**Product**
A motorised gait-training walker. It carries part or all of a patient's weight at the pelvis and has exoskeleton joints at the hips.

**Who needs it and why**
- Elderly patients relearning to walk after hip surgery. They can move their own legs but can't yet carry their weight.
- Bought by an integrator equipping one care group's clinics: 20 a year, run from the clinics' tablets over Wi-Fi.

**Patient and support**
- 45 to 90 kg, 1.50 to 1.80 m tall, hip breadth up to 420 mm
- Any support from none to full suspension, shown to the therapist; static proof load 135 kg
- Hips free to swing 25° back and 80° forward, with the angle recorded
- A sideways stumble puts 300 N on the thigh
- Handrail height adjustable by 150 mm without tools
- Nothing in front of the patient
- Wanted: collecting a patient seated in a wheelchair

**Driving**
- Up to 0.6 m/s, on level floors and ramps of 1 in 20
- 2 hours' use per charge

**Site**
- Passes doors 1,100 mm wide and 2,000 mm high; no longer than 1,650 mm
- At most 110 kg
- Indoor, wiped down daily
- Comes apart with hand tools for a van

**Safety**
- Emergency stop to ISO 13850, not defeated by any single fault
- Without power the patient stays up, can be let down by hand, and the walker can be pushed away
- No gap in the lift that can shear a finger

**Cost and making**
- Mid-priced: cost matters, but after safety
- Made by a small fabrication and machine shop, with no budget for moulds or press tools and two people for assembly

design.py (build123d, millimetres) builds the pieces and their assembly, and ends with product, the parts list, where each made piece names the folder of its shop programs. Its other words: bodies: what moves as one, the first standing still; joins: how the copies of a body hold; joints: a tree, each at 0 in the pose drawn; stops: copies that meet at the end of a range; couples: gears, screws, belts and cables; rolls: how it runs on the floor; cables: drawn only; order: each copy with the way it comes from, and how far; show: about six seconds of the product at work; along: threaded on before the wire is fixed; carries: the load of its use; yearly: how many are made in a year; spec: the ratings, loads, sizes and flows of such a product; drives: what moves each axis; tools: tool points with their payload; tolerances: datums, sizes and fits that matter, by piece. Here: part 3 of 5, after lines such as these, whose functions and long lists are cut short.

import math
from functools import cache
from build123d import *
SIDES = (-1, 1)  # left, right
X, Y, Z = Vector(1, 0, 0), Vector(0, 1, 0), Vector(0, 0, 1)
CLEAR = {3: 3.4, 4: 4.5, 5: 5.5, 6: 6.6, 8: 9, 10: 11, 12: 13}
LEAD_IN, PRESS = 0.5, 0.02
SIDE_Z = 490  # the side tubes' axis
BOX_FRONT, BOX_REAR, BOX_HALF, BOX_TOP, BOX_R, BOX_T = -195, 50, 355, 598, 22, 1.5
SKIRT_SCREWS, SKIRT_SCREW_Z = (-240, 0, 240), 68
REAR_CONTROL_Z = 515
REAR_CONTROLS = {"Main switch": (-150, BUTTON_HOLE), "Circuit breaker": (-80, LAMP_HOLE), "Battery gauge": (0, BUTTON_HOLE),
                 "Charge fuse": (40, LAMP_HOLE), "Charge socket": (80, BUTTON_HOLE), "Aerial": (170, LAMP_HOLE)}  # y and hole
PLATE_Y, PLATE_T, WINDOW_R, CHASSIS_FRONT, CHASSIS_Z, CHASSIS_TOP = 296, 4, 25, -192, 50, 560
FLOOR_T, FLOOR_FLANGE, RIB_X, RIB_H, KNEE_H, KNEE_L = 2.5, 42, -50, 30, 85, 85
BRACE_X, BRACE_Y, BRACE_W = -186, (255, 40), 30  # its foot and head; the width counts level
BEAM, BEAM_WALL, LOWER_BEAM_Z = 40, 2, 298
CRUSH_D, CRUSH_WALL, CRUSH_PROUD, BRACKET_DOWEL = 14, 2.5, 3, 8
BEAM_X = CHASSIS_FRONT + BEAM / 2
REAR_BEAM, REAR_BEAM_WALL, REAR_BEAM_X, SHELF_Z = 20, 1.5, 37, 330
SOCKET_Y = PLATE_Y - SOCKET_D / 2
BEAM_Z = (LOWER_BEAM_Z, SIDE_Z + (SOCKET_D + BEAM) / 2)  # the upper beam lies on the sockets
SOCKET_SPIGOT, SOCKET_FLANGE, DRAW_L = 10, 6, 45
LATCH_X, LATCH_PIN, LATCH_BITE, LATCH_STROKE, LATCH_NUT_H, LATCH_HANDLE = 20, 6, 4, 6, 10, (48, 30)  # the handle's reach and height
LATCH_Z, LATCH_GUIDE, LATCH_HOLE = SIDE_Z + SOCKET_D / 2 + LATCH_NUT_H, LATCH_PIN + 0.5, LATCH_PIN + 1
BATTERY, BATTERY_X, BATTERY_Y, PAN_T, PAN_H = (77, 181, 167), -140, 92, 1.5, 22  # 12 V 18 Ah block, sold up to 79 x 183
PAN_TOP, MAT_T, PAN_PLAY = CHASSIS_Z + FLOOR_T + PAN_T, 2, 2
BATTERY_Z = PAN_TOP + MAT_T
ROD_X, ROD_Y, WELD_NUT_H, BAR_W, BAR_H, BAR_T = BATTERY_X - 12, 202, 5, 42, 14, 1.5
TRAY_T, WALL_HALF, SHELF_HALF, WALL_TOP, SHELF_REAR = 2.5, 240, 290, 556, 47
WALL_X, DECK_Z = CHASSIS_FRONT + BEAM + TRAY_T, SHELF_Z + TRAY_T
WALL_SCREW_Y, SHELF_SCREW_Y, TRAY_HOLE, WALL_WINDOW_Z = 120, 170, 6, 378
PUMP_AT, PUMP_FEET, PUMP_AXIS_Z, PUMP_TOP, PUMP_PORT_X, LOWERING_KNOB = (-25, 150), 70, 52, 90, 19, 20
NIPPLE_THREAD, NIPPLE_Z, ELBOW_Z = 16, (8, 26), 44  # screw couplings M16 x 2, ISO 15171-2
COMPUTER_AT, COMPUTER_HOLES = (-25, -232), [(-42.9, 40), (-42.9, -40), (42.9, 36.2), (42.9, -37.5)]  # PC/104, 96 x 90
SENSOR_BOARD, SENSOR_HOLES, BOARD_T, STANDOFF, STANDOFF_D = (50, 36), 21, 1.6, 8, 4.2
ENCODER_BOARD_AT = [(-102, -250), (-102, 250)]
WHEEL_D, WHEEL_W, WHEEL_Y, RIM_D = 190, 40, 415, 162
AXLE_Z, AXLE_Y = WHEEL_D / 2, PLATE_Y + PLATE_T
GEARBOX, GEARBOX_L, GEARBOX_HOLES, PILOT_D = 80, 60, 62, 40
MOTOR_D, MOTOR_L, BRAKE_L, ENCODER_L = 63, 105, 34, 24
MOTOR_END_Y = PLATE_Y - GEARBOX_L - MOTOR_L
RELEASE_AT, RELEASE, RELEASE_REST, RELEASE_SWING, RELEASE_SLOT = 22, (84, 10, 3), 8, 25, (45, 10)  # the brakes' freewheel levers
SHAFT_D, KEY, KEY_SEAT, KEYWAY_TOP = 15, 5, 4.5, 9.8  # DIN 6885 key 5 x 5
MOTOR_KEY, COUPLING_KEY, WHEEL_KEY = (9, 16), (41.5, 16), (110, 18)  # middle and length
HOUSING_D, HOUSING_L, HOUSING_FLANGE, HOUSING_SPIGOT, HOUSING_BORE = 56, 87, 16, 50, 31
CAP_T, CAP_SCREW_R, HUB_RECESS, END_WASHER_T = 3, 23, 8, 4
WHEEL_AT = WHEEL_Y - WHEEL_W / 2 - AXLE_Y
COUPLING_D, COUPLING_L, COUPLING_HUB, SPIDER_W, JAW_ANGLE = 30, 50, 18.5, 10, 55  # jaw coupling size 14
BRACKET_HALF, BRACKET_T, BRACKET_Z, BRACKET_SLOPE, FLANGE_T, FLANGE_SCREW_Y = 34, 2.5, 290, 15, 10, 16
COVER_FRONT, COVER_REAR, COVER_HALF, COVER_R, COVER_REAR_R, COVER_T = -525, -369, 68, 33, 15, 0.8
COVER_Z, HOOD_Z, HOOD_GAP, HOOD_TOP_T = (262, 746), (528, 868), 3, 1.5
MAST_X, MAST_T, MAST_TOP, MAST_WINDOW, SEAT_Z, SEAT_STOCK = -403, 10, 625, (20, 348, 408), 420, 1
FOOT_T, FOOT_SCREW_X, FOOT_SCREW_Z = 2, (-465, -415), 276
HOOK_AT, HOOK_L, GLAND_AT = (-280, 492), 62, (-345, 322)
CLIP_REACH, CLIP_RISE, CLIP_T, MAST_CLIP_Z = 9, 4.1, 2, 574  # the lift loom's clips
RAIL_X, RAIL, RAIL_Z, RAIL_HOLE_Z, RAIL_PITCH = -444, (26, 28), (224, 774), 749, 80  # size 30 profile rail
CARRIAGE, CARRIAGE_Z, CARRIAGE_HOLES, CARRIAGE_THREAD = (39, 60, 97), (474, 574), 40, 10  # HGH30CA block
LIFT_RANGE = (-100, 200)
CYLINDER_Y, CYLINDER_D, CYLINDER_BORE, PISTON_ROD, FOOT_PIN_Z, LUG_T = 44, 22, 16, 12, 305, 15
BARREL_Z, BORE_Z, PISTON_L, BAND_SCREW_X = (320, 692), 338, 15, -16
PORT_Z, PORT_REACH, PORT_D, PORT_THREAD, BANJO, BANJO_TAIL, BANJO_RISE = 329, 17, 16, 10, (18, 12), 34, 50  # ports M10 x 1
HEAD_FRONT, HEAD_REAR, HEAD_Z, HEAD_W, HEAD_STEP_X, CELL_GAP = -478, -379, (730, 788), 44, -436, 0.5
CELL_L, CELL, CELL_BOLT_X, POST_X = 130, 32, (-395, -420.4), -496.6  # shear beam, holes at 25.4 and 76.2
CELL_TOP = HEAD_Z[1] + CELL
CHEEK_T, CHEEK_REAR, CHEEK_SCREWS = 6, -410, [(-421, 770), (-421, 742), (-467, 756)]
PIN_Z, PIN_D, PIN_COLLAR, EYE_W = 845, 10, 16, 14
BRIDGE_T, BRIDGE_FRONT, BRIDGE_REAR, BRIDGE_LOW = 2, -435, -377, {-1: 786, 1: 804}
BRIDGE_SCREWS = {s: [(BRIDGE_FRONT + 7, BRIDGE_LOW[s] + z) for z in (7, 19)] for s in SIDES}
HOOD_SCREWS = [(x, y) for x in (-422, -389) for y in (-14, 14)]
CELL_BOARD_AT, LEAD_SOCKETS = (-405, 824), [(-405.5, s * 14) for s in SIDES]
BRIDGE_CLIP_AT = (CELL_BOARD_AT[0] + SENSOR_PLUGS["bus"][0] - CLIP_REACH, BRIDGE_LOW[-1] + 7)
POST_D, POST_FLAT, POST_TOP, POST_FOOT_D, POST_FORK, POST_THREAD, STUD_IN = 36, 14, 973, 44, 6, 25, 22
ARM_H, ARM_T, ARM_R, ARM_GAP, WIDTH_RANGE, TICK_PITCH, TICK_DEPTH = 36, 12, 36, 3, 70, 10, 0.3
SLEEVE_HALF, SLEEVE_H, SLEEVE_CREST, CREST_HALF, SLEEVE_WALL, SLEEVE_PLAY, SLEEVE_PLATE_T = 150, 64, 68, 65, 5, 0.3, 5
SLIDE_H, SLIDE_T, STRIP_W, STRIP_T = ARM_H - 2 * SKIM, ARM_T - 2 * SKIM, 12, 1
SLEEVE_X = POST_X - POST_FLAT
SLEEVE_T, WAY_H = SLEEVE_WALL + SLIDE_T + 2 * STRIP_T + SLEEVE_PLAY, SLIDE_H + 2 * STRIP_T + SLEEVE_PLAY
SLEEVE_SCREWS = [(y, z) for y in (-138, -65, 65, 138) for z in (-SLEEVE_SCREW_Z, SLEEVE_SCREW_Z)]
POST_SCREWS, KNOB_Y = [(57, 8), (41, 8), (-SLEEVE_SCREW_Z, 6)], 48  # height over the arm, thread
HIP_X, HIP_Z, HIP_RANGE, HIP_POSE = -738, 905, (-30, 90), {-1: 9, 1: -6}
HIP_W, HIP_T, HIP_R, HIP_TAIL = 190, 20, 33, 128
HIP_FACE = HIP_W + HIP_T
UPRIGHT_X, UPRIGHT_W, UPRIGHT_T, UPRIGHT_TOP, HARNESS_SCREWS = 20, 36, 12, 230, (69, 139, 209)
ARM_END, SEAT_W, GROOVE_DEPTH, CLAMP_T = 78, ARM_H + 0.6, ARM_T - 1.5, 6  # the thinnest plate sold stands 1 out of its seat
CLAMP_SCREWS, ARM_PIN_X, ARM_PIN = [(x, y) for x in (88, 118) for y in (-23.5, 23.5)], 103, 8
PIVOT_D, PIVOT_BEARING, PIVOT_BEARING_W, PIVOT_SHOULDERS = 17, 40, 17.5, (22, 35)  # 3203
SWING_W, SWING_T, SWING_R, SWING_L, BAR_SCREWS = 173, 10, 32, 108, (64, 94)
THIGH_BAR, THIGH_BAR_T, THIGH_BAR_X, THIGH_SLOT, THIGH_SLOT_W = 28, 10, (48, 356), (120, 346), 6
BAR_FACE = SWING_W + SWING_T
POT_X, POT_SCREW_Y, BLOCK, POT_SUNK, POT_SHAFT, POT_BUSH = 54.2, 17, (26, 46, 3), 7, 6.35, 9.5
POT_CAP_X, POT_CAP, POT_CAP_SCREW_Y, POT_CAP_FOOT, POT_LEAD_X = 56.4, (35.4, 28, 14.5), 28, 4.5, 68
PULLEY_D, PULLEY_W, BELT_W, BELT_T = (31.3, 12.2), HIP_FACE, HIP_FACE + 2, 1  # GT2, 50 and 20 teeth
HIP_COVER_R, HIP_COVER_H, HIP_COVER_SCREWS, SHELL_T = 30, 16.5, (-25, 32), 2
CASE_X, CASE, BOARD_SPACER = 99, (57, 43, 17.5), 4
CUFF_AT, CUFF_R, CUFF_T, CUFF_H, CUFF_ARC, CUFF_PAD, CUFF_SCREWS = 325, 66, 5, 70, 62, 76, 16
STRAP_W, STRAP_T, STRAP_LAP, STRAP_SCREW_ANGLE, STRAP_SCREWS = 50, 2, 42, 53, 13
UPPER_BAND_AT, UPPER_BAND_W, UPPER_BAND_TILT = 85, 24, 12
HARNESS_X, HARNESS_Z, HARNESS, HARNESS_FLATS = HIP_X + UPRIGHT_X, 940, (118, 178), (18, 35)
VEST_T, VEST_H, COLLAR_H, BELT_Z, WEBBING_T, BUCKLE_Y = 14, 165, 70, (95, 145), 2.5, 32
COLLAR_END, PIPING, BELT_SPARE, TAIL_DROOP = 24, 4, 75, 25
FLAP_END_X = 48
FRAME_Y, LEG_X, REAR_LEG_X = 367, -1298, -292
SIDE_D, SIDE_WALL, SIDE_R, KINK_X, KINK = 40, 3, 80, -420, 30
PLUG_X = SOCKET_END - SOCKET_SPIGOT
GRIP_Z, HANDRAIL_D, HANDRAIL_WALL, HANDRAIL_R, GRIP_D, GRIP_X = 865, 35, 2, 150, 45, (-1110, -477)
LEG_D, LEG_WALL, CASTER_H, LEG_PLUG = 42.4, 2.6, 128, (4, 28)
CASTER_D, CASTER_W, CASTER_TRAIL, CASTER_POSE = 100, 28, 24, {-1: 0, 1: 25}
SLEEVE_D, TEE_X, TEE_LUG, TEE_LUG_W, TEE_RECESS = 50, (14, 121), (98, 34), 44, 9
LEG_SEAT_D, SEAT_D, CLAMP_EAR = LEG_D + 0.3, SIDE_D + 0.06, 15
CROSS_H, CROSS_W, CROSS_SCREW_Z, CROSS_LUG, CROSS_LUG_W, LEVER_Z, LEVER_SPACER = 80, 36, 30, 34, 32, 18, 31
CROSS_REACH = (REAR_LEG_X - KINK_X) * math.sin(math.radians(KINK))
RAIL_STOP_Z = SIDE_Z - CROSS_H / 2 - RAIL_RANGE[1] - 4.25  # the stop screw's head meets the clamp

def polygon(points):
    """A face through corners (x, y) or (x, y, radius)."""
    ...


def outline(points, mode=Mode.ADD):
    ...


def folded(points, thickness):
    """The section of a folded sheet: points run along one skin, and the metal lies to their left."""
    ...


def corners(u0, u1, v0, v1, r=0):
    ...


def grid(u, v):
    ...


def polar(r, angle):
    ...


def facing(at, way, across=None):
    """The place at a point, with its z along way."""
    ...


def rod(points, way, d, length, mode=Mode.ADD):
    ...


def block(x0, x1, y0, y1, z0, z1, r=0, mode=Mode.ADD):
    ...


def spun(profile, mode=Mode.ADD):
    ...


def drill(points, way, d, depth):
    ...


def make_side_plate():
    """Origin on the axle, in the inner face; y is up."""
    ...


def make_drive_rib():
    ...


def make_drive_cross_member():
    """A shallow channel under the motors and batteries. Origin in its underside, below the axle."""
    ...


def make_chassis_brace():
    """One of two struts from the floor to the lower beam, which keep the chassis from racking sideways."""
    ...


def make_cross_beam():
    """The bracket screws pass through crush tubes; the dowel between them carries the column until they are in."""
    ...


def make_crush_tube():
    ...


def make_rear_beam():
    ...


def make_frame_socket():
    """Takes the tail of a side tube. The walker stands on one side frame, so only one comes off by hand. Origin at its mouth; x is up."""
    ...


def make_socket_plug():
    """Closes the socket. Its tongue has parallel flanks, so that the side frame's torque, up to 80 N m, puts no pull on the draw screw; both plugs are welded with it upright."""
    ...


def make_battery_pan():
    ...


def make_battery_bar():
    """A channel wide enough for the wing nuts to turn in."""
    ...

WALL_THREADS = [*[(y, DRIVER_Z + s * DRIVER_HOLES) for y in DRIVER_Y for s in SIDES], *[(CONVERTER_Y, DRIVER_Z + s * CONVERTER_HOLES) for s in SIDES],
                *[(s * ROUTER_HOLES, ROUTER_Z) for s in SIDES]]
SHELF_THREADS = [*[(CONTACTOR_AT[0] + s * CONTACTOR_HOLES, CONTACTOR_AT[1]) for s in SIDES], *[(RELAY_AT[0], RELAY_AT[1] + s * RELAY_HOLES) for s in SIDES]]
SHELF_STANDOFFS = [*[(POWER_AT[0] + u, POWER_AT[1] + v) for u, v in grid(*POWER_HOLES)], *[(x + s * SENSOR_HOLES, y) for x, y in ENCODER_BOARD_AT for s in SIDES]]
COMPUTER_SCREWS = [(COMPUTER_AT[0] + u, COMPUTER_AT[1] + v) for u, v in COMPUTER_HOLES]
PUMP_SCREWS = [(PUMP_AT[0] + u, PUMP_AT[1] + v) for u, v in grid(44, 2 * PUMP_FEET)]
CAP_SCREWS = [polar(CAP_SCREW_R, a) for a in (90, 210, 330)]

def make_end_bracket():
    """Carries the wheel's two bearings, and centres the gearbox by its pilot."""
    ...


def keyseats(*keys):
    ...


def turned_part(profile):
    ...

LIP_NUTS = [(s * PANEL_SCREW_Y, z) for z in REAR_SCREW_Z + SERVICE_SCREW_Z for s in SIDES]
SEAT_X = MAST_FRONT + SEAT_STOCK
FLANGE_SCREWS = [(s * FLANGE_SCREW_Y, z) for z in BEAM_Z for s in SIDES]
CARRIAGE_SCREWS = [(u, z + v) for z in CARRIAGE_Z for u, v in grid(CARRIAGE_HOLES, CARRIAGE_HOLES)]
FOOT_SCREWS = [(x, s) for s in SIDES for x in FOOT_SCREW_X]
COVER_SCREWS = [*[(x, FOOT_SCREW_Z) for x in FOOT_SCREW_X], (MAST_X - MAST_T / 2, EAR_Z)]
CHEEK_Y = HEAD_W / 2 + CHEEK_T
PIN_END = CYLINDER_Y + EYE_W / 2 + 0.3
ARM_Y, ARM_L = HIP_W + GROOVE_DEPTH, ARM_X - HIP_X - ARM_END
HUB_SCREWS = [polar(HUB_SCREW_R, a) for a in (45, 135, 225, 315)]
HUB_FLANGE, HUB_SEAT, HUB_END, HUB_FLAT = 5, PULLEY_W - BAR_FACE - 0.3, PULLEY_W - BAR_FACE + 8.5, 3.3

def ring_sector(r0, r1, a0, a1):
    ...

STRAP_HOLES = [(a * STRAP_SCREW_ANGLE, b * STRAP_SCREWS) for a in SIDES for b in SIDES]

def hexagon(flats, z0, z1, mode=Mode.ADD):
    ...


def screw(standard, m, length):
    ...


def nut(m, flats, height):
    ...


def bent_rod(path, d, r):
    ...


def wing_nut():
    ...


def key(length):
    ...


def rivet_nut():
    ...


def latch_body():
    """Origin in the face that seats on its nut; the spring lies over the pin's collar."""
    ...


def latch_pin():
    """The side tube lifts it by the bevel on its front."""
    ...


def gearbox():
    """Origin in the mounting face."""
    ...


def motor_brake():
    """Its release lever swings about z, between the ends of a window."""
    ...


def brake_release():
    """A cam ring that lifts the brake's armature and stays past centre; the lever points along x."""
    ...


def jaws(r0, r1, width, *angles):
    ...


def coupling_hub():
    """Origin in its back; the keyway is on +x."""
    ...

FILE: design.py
@cache
def coupling_spider():
    with BuildPart() as part:
        with BuildSketch():
            Circle(8)
            jaws(7, COUPLING_D / 2, 90 - JAW_ANGLE, 0, 90, 180, 270)
            Circle(5, mode=Mode.SUBTRACT)
        extrude(amount=SPIDER_W / 2, both=True)
        gap = COUPLING_L - 2 * COUPLING_HUB
        rod([(*polar(11.5, a), -gap / 2) for a in (0, 90, 180, 270)], Z, 4, gap)  # pips keep it midway between the hubs
    return part.part


@cache
def motor_encoder():
    with BuildPart() as part:
        rod([(0, 0)], -Z, 32, ENCODER_L)
        block(0, 26, -16, 16, -ENCODER_L, 0, 2)
    return part.part


@cache
def motor_shaft():
    with BuildPart() as part:
        spun([(0, -40 - PLATE_T), (SHAFT_D / 2, -40 - PLATE_T), (SHAFT_D / 2, COUPLING_HUB - LEAD_IN), (SHAFT_D / 2 - LEAD_IN, COUPLING_HUB), (0, COUPLING_HUB)])
        keyseats(MOTOR_KEY)
    return part.part


@cache
def wheel_centre():
    """Origin in its inner face."""
    r, w = RIM_D / 2, WHEEL_W
    with BuildPart() as part:
        spun([(SHAFT_D / 2 + 0.02, 0), (19, 0), (21, 9), (r - 7, 12), (r - 5, 1), (r, 1), (r, w - 1), (r - 5, w - 1), (r - 7, w - 8), (22, w - 5), (19, w), (13, w),
              (13, w - HUB_RECESS), (SHAFT_D / 2 + 0.02, w - HUB_RECESS)])
        for a in range(0, 360, 45):
            extrude(polygon([(*polar(24, a), 3), (*polar(r - 9, a - 16), 5), (*polar(r - 7, a), 20), (*polar(r - 9, a + 16), 5)]), amount=w, dir=Z, mode=Mode.SUBTRACT)
        block(0, KEYWAY_TOP, -KEY / 2, KEY / 2, 0, w, mode=Mode.SUBTRACT)
    return part.part


@cache
def tyre():
    return turned_part([(RIM_D / 2, 1), (WHEEL_D / 2, 1, 13), (WHEEL_D / 2, WHEEL_W - 1, 13), (RIM_D / 2, WHEEL_W - 1)])


CASTER_AXLE = (CASTER_TRAIL, 0, CASTER_D / 2 - CASTER_H)


@cache
def caster_stem():
    """Origin in the face that bears on the leg."""
    with BuildPart() as part:
        spun([(0, 22), (5.2, 22), (6, 21.2), (6, 0), (21, 0), (21, -3), (10, -3), (10, -20), (14, -20), (14, -23), (0, -23)])
        hexagon(32, -8, -3)
    return part.part


@cache
def caster_fork():
    x, _, z = CASTER_AXLE
    with BuildPart() as part:
        extrude(Plane.XZ * polygon([(-30, -8.2, 8), (-27, -30, 20), (x + 4, z - 21, 10), (x + 16, z + 6, 20), (28, -8.2, 8)]), amount=CASTER_W / 2 + 7, both=True)
        block(-60, 60, -CASTER_W / 2 - 1, CASTER_W / 2 + 1, -CASTER_H, -24, mode=Mode.SUBTRACT)
        extrude(Plane.XZ * polygon([(-26, -12), (-58, -12, 2), (-58, -19, 2), (-26, -23)]), amount=15, both=True)  # brake pedal
        rod([(x, -CASTER_W / 2 - 8, z)], Y, 10, CASTER_W + 16)
        drill([(0, 0)], -Z, 20.06, 30)
        drill([(0, 0, -19.9)], -Z, 29, 10)
    return part.part


@cache
def caster_wheel():
    r, w = CASTER_D / 2, CASTER_W / 2
    return turned_part([(5.03, -w - 0.8), (11, -w - 0.8), (13, 5 - w), (r - 15, 5 - w), (r - 13, -w), (r, -w, 10), (r, w, 10), (r - 13, w), (r - 15, w - 5), (13, w - 5), (11, w + 0.8), (5.03, w + 0.8)])


def rail_section(play):
    u, v = RAIL[0] / 2 + play, RAIL[1] / 2 + play
    flank = [(-u, v), (-7 + play, v), (-4 + play, v - 4), (1 - play, v - 4), (5 - play, v), (u - 2, v), (u, v - 2)]
    return polygon(flank + [(a, -b) for a, b in flank[::-1]])


@cache
def guide_rail():
    with BuildPart() as part:
        extrude(Pos(0, 0, RAIL_Z[0]) * rail_section(0), amount=RAIL_Z[1] - RAIL_Z[0], dir=Z)
        holes = [(RAIL[0] / 2, 0, z) for z in range(RAIL_HOLE_Z, RAIL_Z[0] + 15, -RAIL_PITCH)]
        drill(holes, -X, CLEAR[8], RAIL[0])
        drill(holes, -X, 14, 12)
        rod(holes[1:], -X, 14, 3)  # caps close the idle holes, which would shear a finger at the column's foot
    return part.part


@cache
def carriage():
    """Origin on the rail's axis."""
    back, (t, w, length) = SEAT_X - RAIL_X, CARRIAGE
    with BuildPart() as part:
        block(back - t, back, -w / 2, w / 2, -35, 35, 1)
        block(back - t + 1, back - 1, 1 - w / 2, w / 2 - 1, -length / 2, length / 2, 3)  # end caps with wipers
        extrude(rail_section(0.04), amount=length, both=True, mode=Mode.SUBTRACT)
        drill([(back, *p) for p in grid(CARRIAGE_HOLES, CARRIAGE_HOLES)], -X, 8, CARRIAGE_THREAD)
    return part.part


@cache
def cylinder_barrel():
    with BuildPart() as part:
        spun([(0, BARREL_Z[0]), (CYLINDER_D / 2, BARREL_Z[0], 1), (CYLINDER_D / 2, BARREL_Z[1], 2), (0, BARREL_Z[1])])
        extrude(Plane.XZ * polygon([(-12, FOOT_PIN_Z - 12, 12), (12, FOOT_PIN_Z - 12, 12), (12, FOOT_PIN_Z + 6), (5, BARREL_Z[0] + 1), (-5, BARREL_Z[0] + 1), (-12, FOOT_PIN_Z + 6)]), amount=9.8, both=True)
        rod([(0, 0, PORT_Z)], X, PORT_D, PORT_REACH)
        drill([(PORT_REACH, 0, PORT_Z)], -X, PORT_THREAD, 12)
        drill([(PORT_REACH, 0, PORT_Z)], -X, 3, PORT_REACH + 2)
        drill([(0, 0, PORT_Z)], Z, 3, BORE_Z - PORT_Z)
        drill([(0, -15, FOOT_PIN_Z)], Y, PIN_D + 0.05, 30)
        drill([(0, 0, BORE_Z)], Z, CYLINDER_BORE, LIFT_RANGE[1] - LIFT_RANGE[0] + PISTON_L)
        drill([(0, 0, BORE_Z)], Z, PISTON_ROD + 0.06, BARREL_Z[1])
    return part.part


@cache
def hose_banjo():
    """A hose's crimped end. Origin on the port's face; the ferrule points along x."""
    d, t = BANJO
    with BuildPart() as part:
        spun([(0, 0), (PORT_D / 2, 0), (d / 2, 2), (d / 2, t - 2), (PORT_D / 2, t), (0, t)])
        rod([(0, 0, t / 2)], X, 6, BANJO_TAIL)
        rod([(BANJO_TAIL - 20, 0, t / 2)], X, 9, 20)
        drill([(0, 0)], Z, PORT_THREAD + 0.1, t)
    return part.part


PORT_STUD = [(0, -9), (PORT_THREAD / 2 - 0.6, -9), (PORT_THREAD / 2, -8.4)]


@cache
def banjo_bolt():
    """Origin on the port's face. Its oil ways are left out"""
    top = BANJO[1]
    with BuildPart() as part:
        spun([*PORT_STUD, (PORT_THREAD / 2, top), (0, top)])
        hexagon(14, top, top + 7)
    return part.part


@cache
def coupling_nipple():
    """Origin on the port's face. Its check valve is left out"""
    (low, top), r = NIPPLE_Z, NIPPLE_THREAD / 2
    with BuildPart() as part:
        spun([*PORT_STUD, (PORT_THREAD / 2, low), (r, low), (r, top - 1), (r - 1, top), (0, top)])
        hexagon(17, 0, low)
    return part.part


@cache
def hose_coupling():
    """A hose's crimped end, with an elbow and a knurled nut that is done up by hand. Origin as the nipple's; the ferrule points along x."""
    (low, top), r = NIPPLE_Z, NIPPLE_THREAD / 2
    with BuildPart() as part:
        spun([(r, low + 4), (r + 2, low + 4), (r + 2, top + 5), (r, top + 7), (0, top + 7), (0, top), (r, top)])
        add(bent_rod([(0, 0, top + 3), (0, 0, ELBOW_Z), (BANJO_TAIL, 0, ELBOW_Z)], 6, 9))
        rod([(BANJO_TAIL - 20, 0, ELBOW_Z)], X, 9, 20)
    return part.part


@cache
def piston_rod():
    low = BORE_Z - LIFT_RANGE[0]
    with BuildPart() as part:
        rod([(0, 0, low)], Z, CYLINDER_BORE - 0.06, PISTON_L)
        rod([(0, 0, low)], Z, PISTON_ROD, PIN_Z - low - 20)
        rod([(0, 0, PIN_Z - 43)], Z, 15, 31)
        hexagon(17, PIN_Z - 43, PIN_Z - 37)
        rod([(0, -5.5, PIN_Z)], Y, 28, 11)
        rod([(0, -EYE_W / 2, PIN_Z)], Y, 15, EYE_W)
        drill([(0, -EYE_W, PIN_Z)], Y, PIN_D + 0.03, 2 * EYE_W)
    return part.part


@cache
def end_switch():
    """A reed switch on a slit band, which its screw draws shut."""
    with BuildPart() as part:
        rod([(0, 0, -4)], Z, CYLINDER_D + 2, 8)
        block(BAND_SCREW_X - 4, 0, -4, 4, -4, 4, 1)
        block(BAND_SCREW_X - 4, 0, -0.5, 0.5, -4, 4, mode=Mode.SUBTRACT)
        drill([(BAND_SCREW_X, 0, 0)], -Y, CLEAR[3], 4)
        drill([(BAND_SCREW_X, 0, 0)], Y, 3, 4)
        block(CYLINDER_D / 2, CYLINDER_D / 2 + 6, -3, 3, -12, 12, 1)
        drill([(0, 0, -12)], Z, CYLINDER_D, 24)
    return part.part


@cache
def shoulder_screw():
    with BuildPart() as part:
        spun([(0, -32), (3.4, -32), (4, -31.4), (4, -20), (4.99, -20), (4.99, 0), (8, 0), (8, 6.4), (7.4, 7), (0, 7)])
        hexagon(5, 3, 7, Mode.SUBTRACT)
    return part.part


@cache
def load_cell():
    with BuildPart() as part:
        block(HEAD_REAR - CELL_L, HEAD_REAR, -CELL / 2, CELL / 2, 0, CELL)
        drill([(x, 0) for x in (*CELL_BOLT_X, POST_X)], Z, CLEAR[12], CELL)
        for s in SIDES:
            drill([(-460, s * CELL / 2, CELL / 2)], -s * Y, 24, 9)
        rod([(HEAD_REAR - 8, -CELL / 2, 10)], -Y, 8, 6)
    return part.part


@cache
def potentiometer():
    """Origin in its mounting face; the terminals stand out to the side."""
    with BuildPart() as part:
        spun([(0, -16), (11, -16, 1), (11, 0), (POT_BUSH / 2, 0), (POT_BUSH / 2, 9), (POT_SHAFT / 2 + 0.03, 9), (POT_SHAFT / 2 + 0.03, -8.1), (0, -8.1)])
        rod([(9, y, -11) for y in (-3, 0, 3)], X, 1.5, 5)
    return part.part


POT_FACE, POT_FLAT = HIP_W + POT_SUNK - BLOCK[2], 2.6


@cache
def potentiometer_shaft():
    with BuildPart() as part:
        rod([(0, 0, -8)], Z, POT_SHAFT, 30.2)
        block(POT_FLAT, 5, -5, 5, 10, 23, mode=Mode.SUBTRACT)
    return part.part


@cache
def hip_pulley():
    r, a = PULLEY_D[0] / 2, BELT_W - PULLEY_W
    with BuildPart() as part:
        spun([(0, 0), (PIVOT_SHOULDERS[0] / 2, 0), (PIVOT_SHOULDERS[0] / 2, a - 1.2), (r + 2, a - 1.2), (r + 2, a - 0.2), (r, a - 0.2), (r, a + 6.2), (r + 2, a + 6.2), (r + 2, a + 7), (0, a + 7)])
        extrude(Face(Wire([Edge.make_three_point_arc((HUB_FLAT + 0.05, 2.2), (-4.01, 0), (HUB_FLAT + 0.05, -2.2)), Edge.make_line((HUB_FLAT + 0.05, -2.2), (HUB_FLAT + 0.05, 2.2))])),
                amount=a + 7, dir=Z, mode=Mode.SUBTRACT)
    return part.part


POT_SCREW_W = BELT_W - 5


@cache
def sensor_pulley():
    """Origin at the belt's inner edge."""
    r, b = PULLEY_D[1] / 2, POT_SHAFT / 2 + 0.01
    with BuildPart() as part:
        spun([(b, -8.7), (8, -8.7), (8, -0.2), (r, -0.2), (r, 6.2), (8, 6.2), (8, 7), (b, 7)])
        drill([(0, 0, POT_SCREW_W - BELT_W)], X, 3, 8)
    return part.part


def belt_loop(grow):
    a, b = PULLEY_D[0] / 2 + grow, PULLEY_D[1] / 2 + grow
    turn = math.degrees(math.acos((a - b) / POT_X))
    p, q = [Vector(*polar(a, s * turn)) for s in SIDES], [Vector(*polar(b, s * turn)) + X * POT_X for s in SIDES]
    return Face(Wire([Edge.make_three_point_arc(p[1], (-a, 0), p[0]), Edge.make_line(p[0], q[0]), Edge.make_three_point_arc(q[0], (POT_X + b, 0), q[1]), Edge.make_line(q[1], p[1])]))


@cache
def timing_belt():
    with BuildPart() as part:
        extrude(belt_loop(BELT_T), amount=6, dir=Z)
        extrude(belt_loop(0), amount=6, dir=Z, mode=Mode.SUBTRACT)
    return part.part


@cache
def thigh_strap():  # its hook-and-loop overlaps are drawn as closed bands
    """A narrow second band runs round the thigh above the cuff, and is sewn to the first by a web on the inner side."""
    inner, outer = CUFF_R + CUFF_T, CUFF_R + CUFF_T + STRAP_T
    with BuildPart() as part:
        with BuildSketch(Plane.XY.offset(-UPPER_BAND_AT)):
            Circle(outer)
            Circle(inner, mode=Mode.SUBTRACT)
        extrude(amount=2 * UPPER_BAND_W, both=True)
        with Locations(Pos(0, 0, -UPPER_BAND_AT) * Rot(0, -UPPER_BAND_TILT, 0)):
            Box(3 * outer, 3 * outer, UPPER_BAND_W, mode=Mode.INTERSECT)
        with BuildSketch():
            ring_sector(inner, outer, 165, 195)
        extrude(amount=-UPPER_BAND_AT - UPPER_BAND_W / 2)
        with BuildSketch():
            ring_sector(inner, outer, STRAP_LAP, 360 - STRAP_LAP)
        extrude(amount=STRAP_W / 2, both=True)
        for angle, z in STRAP_HOLES:
            drill([(*polar(CUFF_R, angle), z)], Vector(*polar(1, angle)), CLEAR[4], 10)
    return part.part


def waist(grow, end):
    """The harness's plan on the left, from y = -end outward, grown from the vest's outside."""
    (a, b), (u, v) = HARNESS, HARNESS_FLATS
    a, b = a + grow, b + grow
    front = Pos(-u, -v) * Edge.make_ellipse(a - u, b - v, start_angle=180, end_angle=270)
    rear = Pos(u, -v) * Edge.make_ellipse(a - u, b - v, start_angle=270, end_angle=360)
    return Face(Wire([Edge.make_line((-a, -end), (-a, -v)), front, Edge.make_line((-u, -b), (u, -b)), rear, Edge.make_line((a, -v), (a, -end)), Edge.make_line((a, -end), (-a, -end))]))


def band(inner, outer, z0, z1, end=1):
    with BuildPart() as part:
        extrude(Pos(0, 0, z0) * waist(outer, end), amount=z1 - z0, dir=Z)
        extrude(Pos(0, 0, z0) * waist(inner, end), amount=z1 - z0, dir=Z, mode=Mode.SUBTRACT)
    return part.part


@cache
def harness_vest():
    """One of the harness's two wings. Its hook-and-loop flap lies 170 inside the other, and still laps 30 at the widest setting."""
    inner, lining = HARNESS[0] - VEST_T, -VEST_T - 3.5
    with BuildPart() as part:
        add(Rot(0, 0, 180) * band(lining - 4, lining, 8, VEST_H + COLLAR_H - 12, -HARNESS_FLATS[1] + 5))
        block(FLAP_END_X, inner, -HARNESS[1], HARNESS[1], 0, VEST_H + COLLAR_H, mode=Mode.INTERSECT)
        block(inner - 5, inner + 1, 5 - HARNESS_FLATS[1], -5, 8, VEST_H - 8)
        add(band(-VEST_T, 0, 0, VEST_H))
    return part.part


@cache
def harness_collar():
    """A padded roll, piped along its seam and at its ends."""
    with BuildPart() as part:
        add(band(-VEST_T - 3, 5, VEST_H, VEST_H + COLLAR_H, COLLAR_END))
        fillet(part.edges().group_by(Axis.Z)[-1].filter_by(lambda e: e.center().Y < -COLLAR_END - 1), 9)
        add(band(4, 5 + PIPING / 2, VEST_H, VEST_H + PIPING, COLLAR_END))
        rod([(s * (HARNESS[0] + 4.5), -COLLAR_END - PIPING / 2 - 0.5, VEST_H + 1) for s in SIDES], Z, PIPING, COLLAR_H - 10)
    return part.part


@cache
def harness_belt():
    """Each end runs back through its buckle's adjuster, with enough to spare for the widest setting."""
    (low, top), (run, drop) = BELT_Z, polar(BELT_SPARE, TAIL_DROOP)
    with BuildPart() as part:
        add(band(WEBBING_T - 0.5, 2 * WEBBING_T - 0.5, low - drop, top, BUCKLE_Y))
        with BuildSketch(Plane.YZ):
            outline([(-BUCKLE_Y, top), (-BUCKLE_Y - run, top - drop), (-BUCKLE_Y - run, low - drop), (-BUCKLE_Y, low)])
        extrude(amount=2 * HARNESS[0], both=True, mode=Mode.INTERSECT)
        add(band(0, WEBBING_T, *BELT_Z, BUCKLE_Y))
    return part.part


POCKET_Y = HIP_W + HIP_T - UPRIGHT_T
POCKET_THREADS = [HIP_Z + z - HARNESS_Z for z in HARNESS_SCREWS]


@cache
def harness_pocket():
    """A stiffened side pocket with three M6 inserts."""
    with BuildPart() as part:
        add(band(0, 8, 80, VEST_H))
        block(-55, 0, -POCKET_Y, -100, 0, VEST_H, mode=Mode.INTERSECT)
        block(-UPRIGHT_W / 2, UPRIGHT_W / 2, -POCKET_Y, -HARNESS[1], 18, POCKET_THREADS[-1] + 14, 2)
        add([harness_belt(), harness_collar()], mode=Mode.SUBTRACT)
        drill([(0, -POCKET_Y, z) for z in POCKET_THREADS], Y, 6, 10)
    return part.part


@cache
def buckle_socket():
    x = -HARNESS[0]
    with BuildPart() as part:
        block(x - 13, x - 0.5, -BUCKLE_Y, 14, BELT_Z[0] - 5, BELT_Z[1] + 5, 3)
        block(x - 6, x - 0.5, -BUCKLE_Y, -20, *BELT_Z)
        block(x - 10.5, x - 3, -14, 14, BELT_Z[0] - 2, BELT_Z[1] + 2, mode=Mode.SUBTRACT)
    return part.part


@cache
def buckle_tongue():
    x = HARNESS[0]
    with BuildPart() as part:
        block(x + 0.5, x + 12, -BUCKLE_Y, -14.5, BELT_Z[0] - 5, BELT_Z[1] + 5, 3)
        block(x + 0.5, x + 6, -BUCKLE_Y, -20, *BELT_Z)
        for z in (BELT_Z[0] - 1.5, sum(BELT_Z) / 2 - 4, BELT_Z[1] - 6.5):
            block(x + 3.5, x + 10, -15, 12, z, z + 8)
    return part.part


LEG_LOOP = Pos(0, -72, 0) * Rot(9, 0, 0) * Plane.XZ.location


def leg_loop(top, out=0):
    a = HARNESS[0] + 2 + out
    return [(-a, top), (-a, -95 - out, 90 + out), (-52, -198 - out, 55 + out), (52, -198 - out, 55 + out), (a, -95 - out, 90 + out), (a, top)]


@cache
def leg_strap():
    with BuildPart() as part:
        extrude(LEG_LOOP * polygon(folded(leg_loop(BELT_Z[1]), 4)), amount=13, both=True)
        add([harness_vest(), harness_belt()], mode=Mode.SUBTRACT)
    return part.part


@cache
def leg_pad():
    with BuildPart() as part:
        extrude(LEG_LOOP * polygon(folded(leg_loop(-18, -4), 14)), amount=26, both=True)
        fillet(part.edges().filter_by(lambda e: e.bounding_box().min.Z < -30 and abs(abs((LEG_LOOP.inverse() * Pos(e.center())).position.Z) - 26) < 0.01), 6)
    return part.part


@cache
def grip():
    length = GRIP_X[1] - GRIP_X[0]
    return turned_part([(HANDRAIL_D / 2 + 0.02, 0), (GRIP_D / 2, 0, 3), (GRIP_D / 2, length, 3), (HANDRAIL_D / 2 + 0.02, length)])


@cache
def hand_control():
    """Hangs by its open hook, whose seat is the origin."""
    with BuildPart() as part:
        extrude(polygon(corners(-22, 22, -125, -16, 14)), amount=18, dir=Z)
        extrude(Pos(0, 0, 6) * polygon([(-12, -20), (-12, 12, 11), (12, 12, 11), (12, -2), (6.2, -2), (6.2, 6, 6), (-6.2, 6, 6), (-6.2, -20)]), amount=6, dir=Z)
        rod([(0, y, 18) for y in (-45, -75)], Z, 20, 1.5)
    return part.part


TERMINAL_AT = [(24, s * 74) for s in SIDES]


@cache
def battery():
    u, v, h = BATTERY
    with BuildPart() as part:
        block(-u / 2, u / 2, -v / 2, v / 2, 0, h, 3)
        for x, y in TERMINAL_AT:
            block(x - 12, u / 2, *sorted((y * 0.8, y * 1.3)), h - 14, h, mode=Mode.SUBTRACT)
            block(x - 1, x + 1, y - 6, y + 6, h - 14, h - 2)
    return part.part


@cache
def battery_mat():
    with BuildPart() as part:
        block(-35, 35, -175, 175, 0, MAT_T)
    return part.part


@cache
def battery_liner():
    """Soft strips round and between the blocks take up their tolerance and swelling; drawn as squeezed."""
    (u, v, _), low, top = BATTERY, MAT_T + 1, PAN_H - PAN_T
    with BuildPart() as part:
        block(-u / 2 - PAN_PLAY, u / 2 + PAN_PLAY, -BATTERY_Y - v / 2 - PAN_PLAY, BATTERY_Y + v / 2 + PAN_PLAY, low, top)
        for s in SIDES:
            block(-u / 2, u / 2, s * BATTERY_Y - v / 2, s * BATTERY_Y + v / 2, low, top, mode=Mode.SUBTRACT)
    return part.part


FUSE_LEADS = (24, 56)


@cache
def fuse_holder():
    """Origin under the screw through its ear."""
    with BuildPart() as part:
        block(-8, 12, -8, 8, 0, TRAY_T, 4)
        block(10, 70, -12, 12, 0, 20, 3)
        drill([(0, 0)], Z, CLEAR[5], TRAY_T)
    return part.part


@cache
def module(u, v, h, holes, terminals):
    """A boxed electronic unit on a flange with two holes, with a row of terminals on its -x end."""
    with BuildPart() as part:
        block(-u / 2, u / 2, -v / 2, v / 2, 0, h, 3)
        block(-holes - 6, holes + 6, -v / 2, v / 2, 0, 2, 3)
        for s in SIDES if terminals else ():
            block(-u / 2 - 9, -u / 2, *sorted((s * 8, s * (v / 2 - 4))), 2, 14)
        drill([(s * holes, 0) for s in SIDES], Z, CLEAR[4], 2)
    return part.part


@cache
def computer():
    """Three PC/104 boards on their pillars."""
    with BuildPart() as part:
        for z in (10, 27, 44):
            block(-48, 48, -45, 45, z, z + BOARD_T, 2)
            block(-36, -24, -28, 28, z, z + 10)
            block(-8, 22, -15, 15, z, z + 7)
        block(32, 42, -30, 30, 11, 44)
        rod(COMPUTER_HOLES, Z, 6, 48)
        drill(COMPUTER_HOLES, Z, 3, 8)
    return part.part

@cache
def power_pack():
    """Motor, valve block and tank in line, on two feet."""
    with BuildPart() as part:
        block(-38, 38, -28, 28, 2 * PUMP_AXIS_Z - PUMP_TOP, PUMP_TOP, 3)
        rod([(0, -140, PUMP_AXIS_Z)], Y, 70, 112)
        rod([(0, 28, PUMP_AXIS_Z)], Y, 74, 104)
        rod([(0, 105, PUMP_AXIS_Z)], Z, 18, 46)
        drill([(s * PUMP_PORT_X, 0, PUMP_TOP) for s in SIDES], -Z, PORT_THREAD, 12)
        rod([(38, 0, PUMP_AXIS_Z)], X, 14, 41)
        rod([(79, 0, PUMP_AXIS_Z)], X, LOWERING_KNOB, 12)
        block(-10, 10, -132, -108, PUMP_AXIS_Z, PUMP_AXIS_Z + 43, 2)
        for s in SIDES:
            block(-32, 32, s * PUMP_FEET - 10, s * PUMP_FEET + 10, 0, 26, 3)
        drill(grid(44, 2 * PUMP_FEET), Z, 6, 12)
    return part.part


@cache
def panel_unit(d, depth, head):
    """A control that is nutted in a panel: head is its half section outside."""
    return turned_part([(0, -depth), (d / 2 - 1, -depth), (d / 2 - 1, -14), (d / 2, -14), (d / 2, 0), *head])


PUSH_HEAD = ((21, 0), (21, 3, 1), (17, 4), (17, 6, 1.5), (0, 7))
STOP_HEAD = ((14, 0), (14, 7), (9, 7), (9, 12), (15, 13), (15, 24, 5), (0, 25))
LAMP_HEAD = ((11, 0), (11, 2), (7, 2.5), (5, 5, 2), (0, 5))
REAR_HEADS = {"Main switch": (22, 55, ((24, 0), (24, 6, 1), (12, 6), (10, 24, 3), (0, 24))), "Circuit breaker": (12, 45, ((8, 0), (8, 4), (4, 4), (4, 12, 1), (0, 12))),
              "Battery gauge": (22, 36, ((15, 0), (15, 8, 2), (0, 8))), "Charge socket": (22, 30, ((15, 0), (15, 5, 1), (9, 5), (9, 1), (0, 1))),
              "Charge fuse": (12, 30, ((8, 0), (8, 3), (6, 3), (6, 9, 1), (0, 9))), "Aerial": (12, 15, ((9, 0), (9, 4), (6, 4), (5, 48, 4), (0, 48)))}
LEGEND_T = 1.5


# ---------------------------------------------------------------- places
def upright(y):
    """For a plate drawn in x and z; it extends to -y."""
    return facing((0, y, 0), -Y, X)


def rearward(x):
    """For a plate drawn in y and z; it extends to +x."""
    return facing((x, 0, 0), X, Y)


def axle(s, out):
    return facing((0, s * (AXLE_Y + out), AXLE_Z), s * Y, Z)


def brake(s, inward, angle):
    """On the motor's axis, with x raised from the rear by an angle."""
    x, z = polar(1, angle)
    return facing((0, s * (MOTOR_END_Y - inward), AXLE_Z), s * Y, (x, 0, z))


def hip(s, w):
    return facing((HIP_X, s * w, HIP_Z), s * Y, X)


def thigh(s, w):
    forward, down = polar(1, 90 - HIP_POSE[s])
    return facing((HIP_X, s * w, HIP_Z), s * Y, (-forward, 0, -down))


def cuff(s):
    return thigh(s, BAR_FACE - CUFF_PAD) * facing((CUFF_AT, 0, 0), X, Z)


def wing(s):
    return Pos(HARNESS_X, 0, HARNESS_Z) * Rot(0, 0, 90 + 90 * s)


def tee(s):
    return Pos(LEG_X, s * FRAME_Y, SIDE_Z)


def cross(s):
    u, v = polar((REAR_LEG_X - KINK_X) * math.cos(math.radians(KINK)), KINK)
    return facing((KINK_X + u, s * (FRAME_Y - v), SIDE_Z), s * Z, (*polar(1, -s * KINK), 0))


def rear_lever(s, z, out, turn):
    return cross(s) * facing((-CROSS_LUG, CROSS_REACH + CROSS_LUG_W / 2 + out, s * z), Y, (math.cos(math.radians(turn)), 0, s * math.sin(math.radians(turn))))


def swivel(s):
    return Pos(LEG_X, s * FRAME_Y, CASTER_H) * Rot(0, 0, CASTER_POSE[s])


def hip_board(s, w):
    return hip(s, w) * Pos(CASE_X, 0) * Rot(0, 0, 90 + 90 * s)


def on_wall(y, z, across=Z):
    return facing((WALL_X, y, z), X, across)


def rear_control(name):
    return facing((BOX_REAR + BOX_T, REAR_CONTROLS[name][0], REAR_CONTROL_Z), X)


def both(place):
    """Places on the left, then on the right."""
    return [p for s in SIDES for p in place(s)]


FLIP = Rot(180, 0, 0)
BOARD_Z = SHELF_Z + STANDOFF
ENCODER_BOARD_PLACES = [Pos(x, y, BOARD_Z) * Rot(0, 0, 180 * (y < 0)) for x, y in ENCODER_BOARD_AT]
CELL_BOARD = facing((CELL_BOARD_AT[0], -CHEEK_Y - STANDOFF, CELL_BOARD_AT[1]), -Y, X)
CORNERS = [(BOX_REAR - BOX_R, BOX_HALF - BOX_R), (BOX_FRONT + BOX_R, BOX_HALF - BOX_R), (BOX_FRONT + BOX_R, BOX_R - BOX_HALF), (BOX_REAR - BOX_R, BOX_R - BOX_HALF)]
BATTERY_TOP = BATTERY_Z + BATTERY[2]
SOCKET_PLUGS = [facing((PLUG_X, s * SOCKET_Y, SIDE_Z), X, Z) for s in SIDES]
DRAW_FACES = [p * Pos(0, 0, SOCKET_SPIGOT + SOCKET_FLANGE) for p in SOCKET_PLUGS]
LATCHES = [Pos(LATCH_X, s * SOCKET_Y, LATCH_Z) for s in SIDES]
PIVOT_BEARINGS = [hip(s, HIP_FACE - PIVOT_BEARING_W) for s in SIDES]
COUPLING_HUBS = both(lambda s: [axle(s, 0), axle(s, COUPLING_L) * FLIP])
CYLINDER_PORTS = [facing((RAIL_X + PORT_REACH, s * CYLINDER_Y, PORT_Z), X, (0, *polar(1, 90 + s * (90 - BANJO_RISE)))) for s in SIDES]
PUMP_PORTS = [facing((PUMP_AT[0] + s * PUMP_PORT_X, PUMP_AT[1], DECK_Z + PUMP_TOP), Z, -Y) for s in SIDES]
SLEEVE_BACK = facing((SLEEVE_X, 0, HIP_Z), -X, -Y)
STRIPS = [SLEEVE_BACK * Rot(0, 0, turn) * p for p in (Pos(0, (SLIDE_H - STRIP_W) / 2, SLEEVE_WALL), facing((0, WAY_H / 2, (SLEEVE_WALL + SLEEVE_T) / 2), -Y, X),
                                                      Pos(0, (SLIDE_H - STRIP_W) / 2, SLEEVE_T) * FLIP) for turn in (0, 180)]  # behind, above or below, and ahead of the arms
END_SWITCHES = [Pos(RAIL_X, CYLINDER_Y, z) * Rot(0, 0, 180) for z in (BORE_Z + 20, BORE_Z + LIFT_RANGE[1] - LIFT_RANGE[0])]
HOOK = facing((HOOK_AT[0], -BRACKET_HALF, HOOK_AT[1]), -Y, X)
FUSE_HOLDER = facing((WALL_X - TRAY_T, WALL_SCREW_Y, BEAM_Z[0]), X, -Y)
RIVET_NUTS = [*[facing((WALL_X - TRAY_T, s * WALL_SCREW_Y, BEAM_Z[1]), X) for s in SIDES], *[Pos(REAR_BEAM_X, s * SHELF_SCREW_Y, SHELF_Z) for s in SIDES], FUSE_HOLDER]
CLIPS = [facing((MAST_X, CLIP_REACH, MAST_CLIP_Z), X, -Y), facing((BRIDGE_CLIP_AT[0], -CHEEK_Y - STANDOFF, BRIDGE_CLIP_AT[1]), -Y, X)]

# the sheet that each clinch nut is pressed into, and its place
CLINCH_NUTS = [
    *[("Drive cross member-1", facing((x, y, SKIRT_SCREW_Z), way)) for x, way in ((BOX_FRONT + BOX_T + FLOOR_T, X), (BOX_REAR - FLOOR_T, -X)) for y in SKIRT_SCREWS],
    *[("Electronics tray-1", facing((WALL_X - TRAY_T, y, z), -X)) for y, z in WALL_THREADS], *[("Electronics tray-1", Pos(*p, SHELF_Z) * FLIP) for p in SHELF_THREADS],
    *[("Box shell-1", facing((BOX_REAR - BOX_T, y, z), -X)) for y, z in LIP_NUTS],
    *[("Column foot-1", facing((x, s * (COVER_HALF - COVER_T - FOOT_T), FOOT_SCREW_Z), -s * Y)) for x, s in FOOT_SCREWS],
    *[("Hood bridge-1", Pos(*p, HOOD_Z[1] - BRIDGE_T) * FLIP) for p in HOOD_SCREWS],
]

# standard, thread, length and places of each kind of screw
SCREWS = {
    "Battery rod": ("ROD", 6, 185, [Pos(ROD_X, s * ROD_Y, CHASSIS_Z + 186) for s in SIDES]),
    "Gearbox screw, thread lock": ("ISO4762", 6, 35, both(lambda s: [axle(s, HOUSING_FLANGE) * Pos(p) for p in grid(GEARBOX_HOLES, GEARBOX_HOLES)])),
    "Bearing cap screw, thread lock": ("ISO7380", 4, 10, both(lambda s: [axle(s, HOUSING_L + CAP_T) * Pos(p) for p in CAP_SCREWS])),
    "Coupling set screw": ("ISO4026", 4, 4, [p * facing((KEY_SEAT + KEY + 4, 0, MOTOR_KEY[0]), X) for p in COUPLING_HUBS]),
    "Wheel screw, thread lock": ("ISO7380", 6, 14, [axle(s, WHEEL_AT + WHEEL_W - HUB_RECESS + END_WASHER_T) for s in SIDES]),
    "Tray screw, nylon patch": ("ISO7380", 5, 16, [p * Pos(0, 0, TRAY_T) for p in RIVET_NUTS]),
    "Module screw, nylon patch": ("ISO7380", 4, 8, [*[on_wall(y, z) * Pos(0, 0, 2) for y, z in WALL_THREADS], *[Pos(*p, DECK_Z + 2) for p in SHELF_THREADS]]),
    "Computer screw": ("ISO7380", 3, 8, [Pos(*p, SHELF_Z) * FLIP for p in COMPUTER_SCREWS]),
    "Pump screw, thread lock": ("ISO7380", 6, 12, [Pos(*p, SHELF_Z) * FLIP for p in PUMP_SCREWS]),
    "Board screw": ("ISO7380", 3, 8, [*[Pos(*p, BOARD_Z + BOARD_T) for p in SHELF_STANDOFFS], *[CELL_BOARD * Pos(s * SENSOR_HOLES, 0, BOARD_T) for s in SIDES]]),
    "Skirt screw, nylon patch": ("ISO7380", 4, 8, [facing((BOX_FRONT, y, SKIRT_SCREW_Z), -X) for y in SKIRT_SCREWS]),
    "Panel screw, nylon patch": ("ISO7380", 4, 8, [facing((BOX_REAR + BOX_T, y, z), X) for y, z in LIP_NUTS + [(y, SKIRT_SCREW_Z) for y in SKIRT_SCREWS]]),
    "Bracket screw, thread lock": ("ISO4762", 8, 55, [facing((CHASSIS_FRONT + BEAM + CRUSH_PROUD, y, z), X) for y, z in FLANGE_SCREWS]),
    "Carriage screw, thread lock": ("ISO4762", 8, 18, [facing((MAST_X, y, z), X) for y, z in CARRIAGE_SCREWS]),
    "Rail screw, thread lock": ("ISO4762", 8, 30, [facing((RAIL_X + RAIL[0] / 2 - 12, 0, RAIL_HOLE_Z), X)]),
    "Cell bolt": ("ISO4762", 12, 50, [Pos(x, 0, CELL_TOP) for x in CELL_BOLT_X]),
    "Post stud, thread lock": ("ROD", 12, 75, [Pos(POST_X, 0, CELL_TOP + STUD_IN)]),  # its nut takes 110 N m
    "Clip screw, nylon patch": ("ISO7380", 3, 8, [p * Pos(0, 0, CLIP_T) for p in CLIPS]),
    "Cheek screw, thread lock": ("ISO10642", 6, 12, both(lambda s: [facing((x, s * CHEEK_Y, z), s * Y) for x, z in CHEEK_SCREWS])),
    "Pin screw, thread lock": ("ISO7380", 5, 10, [facing((RAIL_X, s * (PIN_END + 1.2), PIN_Z), s * Y) for s in SIDES]),
    "Band screw": ("ISO4762", 3, 8, [p * facing((BAND_SCREW_X, -4, 0), -Y) for p in END_SWITCHES]),
    "Bridge screw, thread lock": ("ISO7380", 4, 8, both(lambda s: [facing((x, s * (CHEEK_Y + BRIDGE_T), z), s * Y) for x, z in BRIDGE_SCREWS[s]])),
    "Cover screw": ("ISO7380", 4, 6, both(lambda s: [facing((x, s * COVER_HALF, z), s * Y) for x, z in COVER_SCREWS])),
    "Hood screw": ("ISO7380", 4, 8, [Pos(*p, HOOD_Z[1] + HOOD_TOP_T) for p in HOOD_SCREWS]),
    "Sleeve screw, thread lock": ("ISO7380", 6, 20, [facing((SLEEVE_X - SLEEVE_T - SLEEVE_PLATE_T, y, HIP_Z + z), -X) for y, z in SLEEVE_SCREWS]),
    "Upper post screw, thread lock": ("ISO4762", 8, 35, [facing((SLEEVE_X - SLEEVE_T, 0, HIP_Z + z), -X) for z, _ in POST_SCREWS[:-1]]),
    "Lower post screw, thread lock": ("ISO4762", 6, 40, [facing((SLEEVE_X - SLEEVE_T - SLEEVE_PLATE_T, 0, HIP_Z + POST_SCREWS[-1][0]), -X)]),
    "Arm clamp screw, thread lock": ("ISO4762", 5, 20, both(lambda s: [hip(s, ARM_Y - ARM_T - CLAMP_T) * Pos(p) * FLIP for p in CLAMP_SCREWS])),
    "Hub screw, thread lock": ("ISO10642", 4, 14, both(lambda s: [thigh(s, SWING_W) * Pos(p) * FLIP for p in HUB_SCREWS])),
    "Pulley screw, thread lock": ("ISO7380", 4, 10, [thigh(s, BELT_W + 9) for s in SIDES]),
    "Pulley set screw": ("ISO4026", 3, 5, [hip(s, POT_SCREW_W) * facing((POT_X + POT_FLAT + 5, 0, 0), X) for s in SIDES]),
    "Sensor block screw": ("ISO4762", 3, 10, both(lambda s: [hip(s, POT_FACE) * Pos(POT_X, k * POT_SCREW_Y) * FLIP for k in SIDES])),
    "Sensor cap screw": ("ISO7380", 3, 10, both(lambda s: [hip(s, HIP_W - POT_CAP_FOOT) * Pos(POT_CAP_X, k * POT_CAP_SCREW_Y) * FLIP for k in SIDES])),
    "Hip cover screw": ("ISO4762", 3, 16, both(lambda s: [hip(s, HIP_FACE + 10) * Pos(x, 0) for x in HIP_COVER_SCREWS])),
    "Case screw": ("ISO7380", 3, 22, both(lambda s: [hip(s, HIP_FACE + CASE[2]) * Pos(CASE_X + k * SENSOR_HOLES, 0) for k in SIDES])),
    "Thigh bar screw, thread lock": ("ISO7380", 5, 20, both(lambda s: [thigh(s, BAR_FACE + THIGH_BAR_T) * Pos(x, 0) for x in BAR_SCREWS])),
    "Cuff screw": ("ISO7380", 5, 16, both(lambda s: [thigh(s, BAR_FACE + THIGH_BAR_T) * Pos(CUFF_AT + k * CUFF_SCREWS, 0) for k in SIDES])),
    "Strap screw": ("ISO7380", 4, 6, both(lambda s: [cuff(s) * facing((*polar(CUFF_R + CUFF_T + STRAP_T, a), z), (*polar(1, a), 0)) for a, z in STRAP_HOLES])),
    "Harness screw, thread lock": ("ISO7380", 6, 20, both(lambda s: [facing((HARNESS_X, s * HIP_FACE, HIP_Z + z), s * Y) for z in HARNESS_SCREWS])),
    "Draw screw, nylon patch": ("ISO4762", 10, DRAW_L, DRAW_FACES[1:]),
    "Socket pinch screw": ("ISO4762", 8, 30, [tee(s) * facing((TEE_LUG[0], TEE_RECESS - TEE_LUG_W / 2, TEE_LUG[1]), -Y) for s in SIDES]),
    "Clamp cap screw": ("ISO4762", 8, 30, both(lambda s: [cross(s) * facing((0, -CLAMP_EAR, k * CROSS_SCREW_Z), -Y) for k in SIDES])),
    "Rail stop screw": ("ISO4762", 5, 20, [facing((REAR_LEG_X + HANDRAIL_D / 2, s * FRAME_Y, RAIL_STOP_Z), X) for s in SIDES]),
}


def screws(name):
    *kind, places = SCREWS[name]
    return [place * screw(*kind) for place in places]


if __name__ == "__main__":
    assembly = Compound(children=[
        Pos(0, 0, CHASSIS_Z) * make_drive_cross_member(),  # Drive cross member-1
        Pos(0, 0, CHASSIS_Z) * rearward(RIB_X - FLOOR_T / 2) * make_drive_rib(),  # Drive rib-1
        *[Pos(0, 0, AXLE_Z) * upright(y) * make_side_plate() for y in (-PLATE_Y, AXLE_Y)],  # Side plate
        *[facing((BRACE_X + FLOOR_T * (s < 0), 0, 0), s * X, s * Y) * make_chassis_brace() for s in SIDES],  # Chassis brace
        *[Pos(BEAM_X, 0, z) * make_cross_beam() for z in BEAM_Z],  # Cross beam
        *[facing((CHASSIS_FRONT + BEAM_WALL, y, z), X) * make_crush_tube() for y, z in FLANGE_SCREWS],  # Crush tube
        Pos(REAR_BEAM_X, 0, SHELF_Z - REAR_BEAM / 2) * make_rear_beam(),  # Rear beam-1
        *[facing((CHASSIS_FRONT, s * SOCKET_Y, SIDE_Z), X, Z) * make_frame_socket() for s in SIDES],  # Frame socket
        *[p * make_socket_plug() for p in SOCKET_PLUGS],  # Socket plug
        *[p * Pos(0, 0, -LATCH_NUT_H) * nut(12, 19, LATCH_NUT_H) for p in LATCHES],  # Latch nut
        *[p * latch_body() for p in LATCHES],  # Frame latch
        *[p * latch_pin() for p in LATCHES],  # Frame latch pin
        *[p * rivet_nut() for p in RIVET_NUTS],  # Rivet nut
        FUSE_HOLDER * fuse_holder(),  # Battery fuse-1
        Pos(BATTERY_X, 0, CHASSIS_Z + FLOOR_T) * make_battery_pan(),  # Battery pan-1
        Pos(BATTERY_X, 0, PAN_TOP) * battery_mat(),  # Battery mat-1
        Pos(BATTERY_X, 0, PAN_TOP) * battery_liner(),  # Battery liner-1
        *[Pos(BATTERY_X, s * BATTERY_Y, BATTERY_Z) * battery() for s in SIDES],  # Battery
        *screws("Battery rod"),  # Battery rod
        *[Pos(ROD_X, s * ROD_Y, CHASSIS_Z + FLOOR_T) * nut(6, 11, WELD_NUT_H) for s in SIDES],  # Weld nut
        *[Pos(ROD_X, s * ROD_Y, CHASSIS_Z + FLOOR_T + WELD_NUT_H) * nut(6, 10, 5.2) for s in SIDES],  # Rod nut
        Pos(ROD_X, 0, BATTERY_TOP) * make_battery_bar(),  # Battery bar-1
        *[Pos(ROD_X, s * ROD_Y, BATTERY_TOP + BAR_T) * wing_nut() for s in SIDES],  # Wing nut

        *[axle(s, -PLATE_T) * gearbox() for s in SIDES],  # Gear motor
        *[brake(s, 0, RELEASE_REST + RELEASE_SWING / 2) * motor_brake() for s in SIDES],  # Motor brake
        *[brake(s, RELEASE_AT, RELEASE_REST) * brake_release() for s in SIDES],  # Brake release lever
        *[axle(s, -PLATE_T - GEARBOX_L - MOTOR_L - BRAKE_L) * motor_encoder() for s in SIDES],  # Motor encoder
        *[axle(s, 0) * motor_shaft() for s in SIDES],  # Gear motor shaft
        *[axle(s, WHEEL_KEY[0]) * facing((KEY_SEAT, 0, 0), X, Z) * key(WHEEL_KEY[1]) for s in SIDES],  # Key
        *[axle(s, z) * facing((KEY_SEAT, 0, 0), X, Z) * key(length) for s in SIDES for z, length in (MOTOR_KEY, COUPLING_KEY)],  # Coupling key
        *[p * coupling_hub() for p in COUPLING_HUBS],  # Coupling hub
        *[axle(s, COUPLING_L / 2) * coupling_spider() for s in SIDES],  # Coupling spider
        *screws("Coupling set screw"),  # Coupling set screw
        *[axle(s, 0) * make_end_bracket() for s in SIDES],  # End bracket
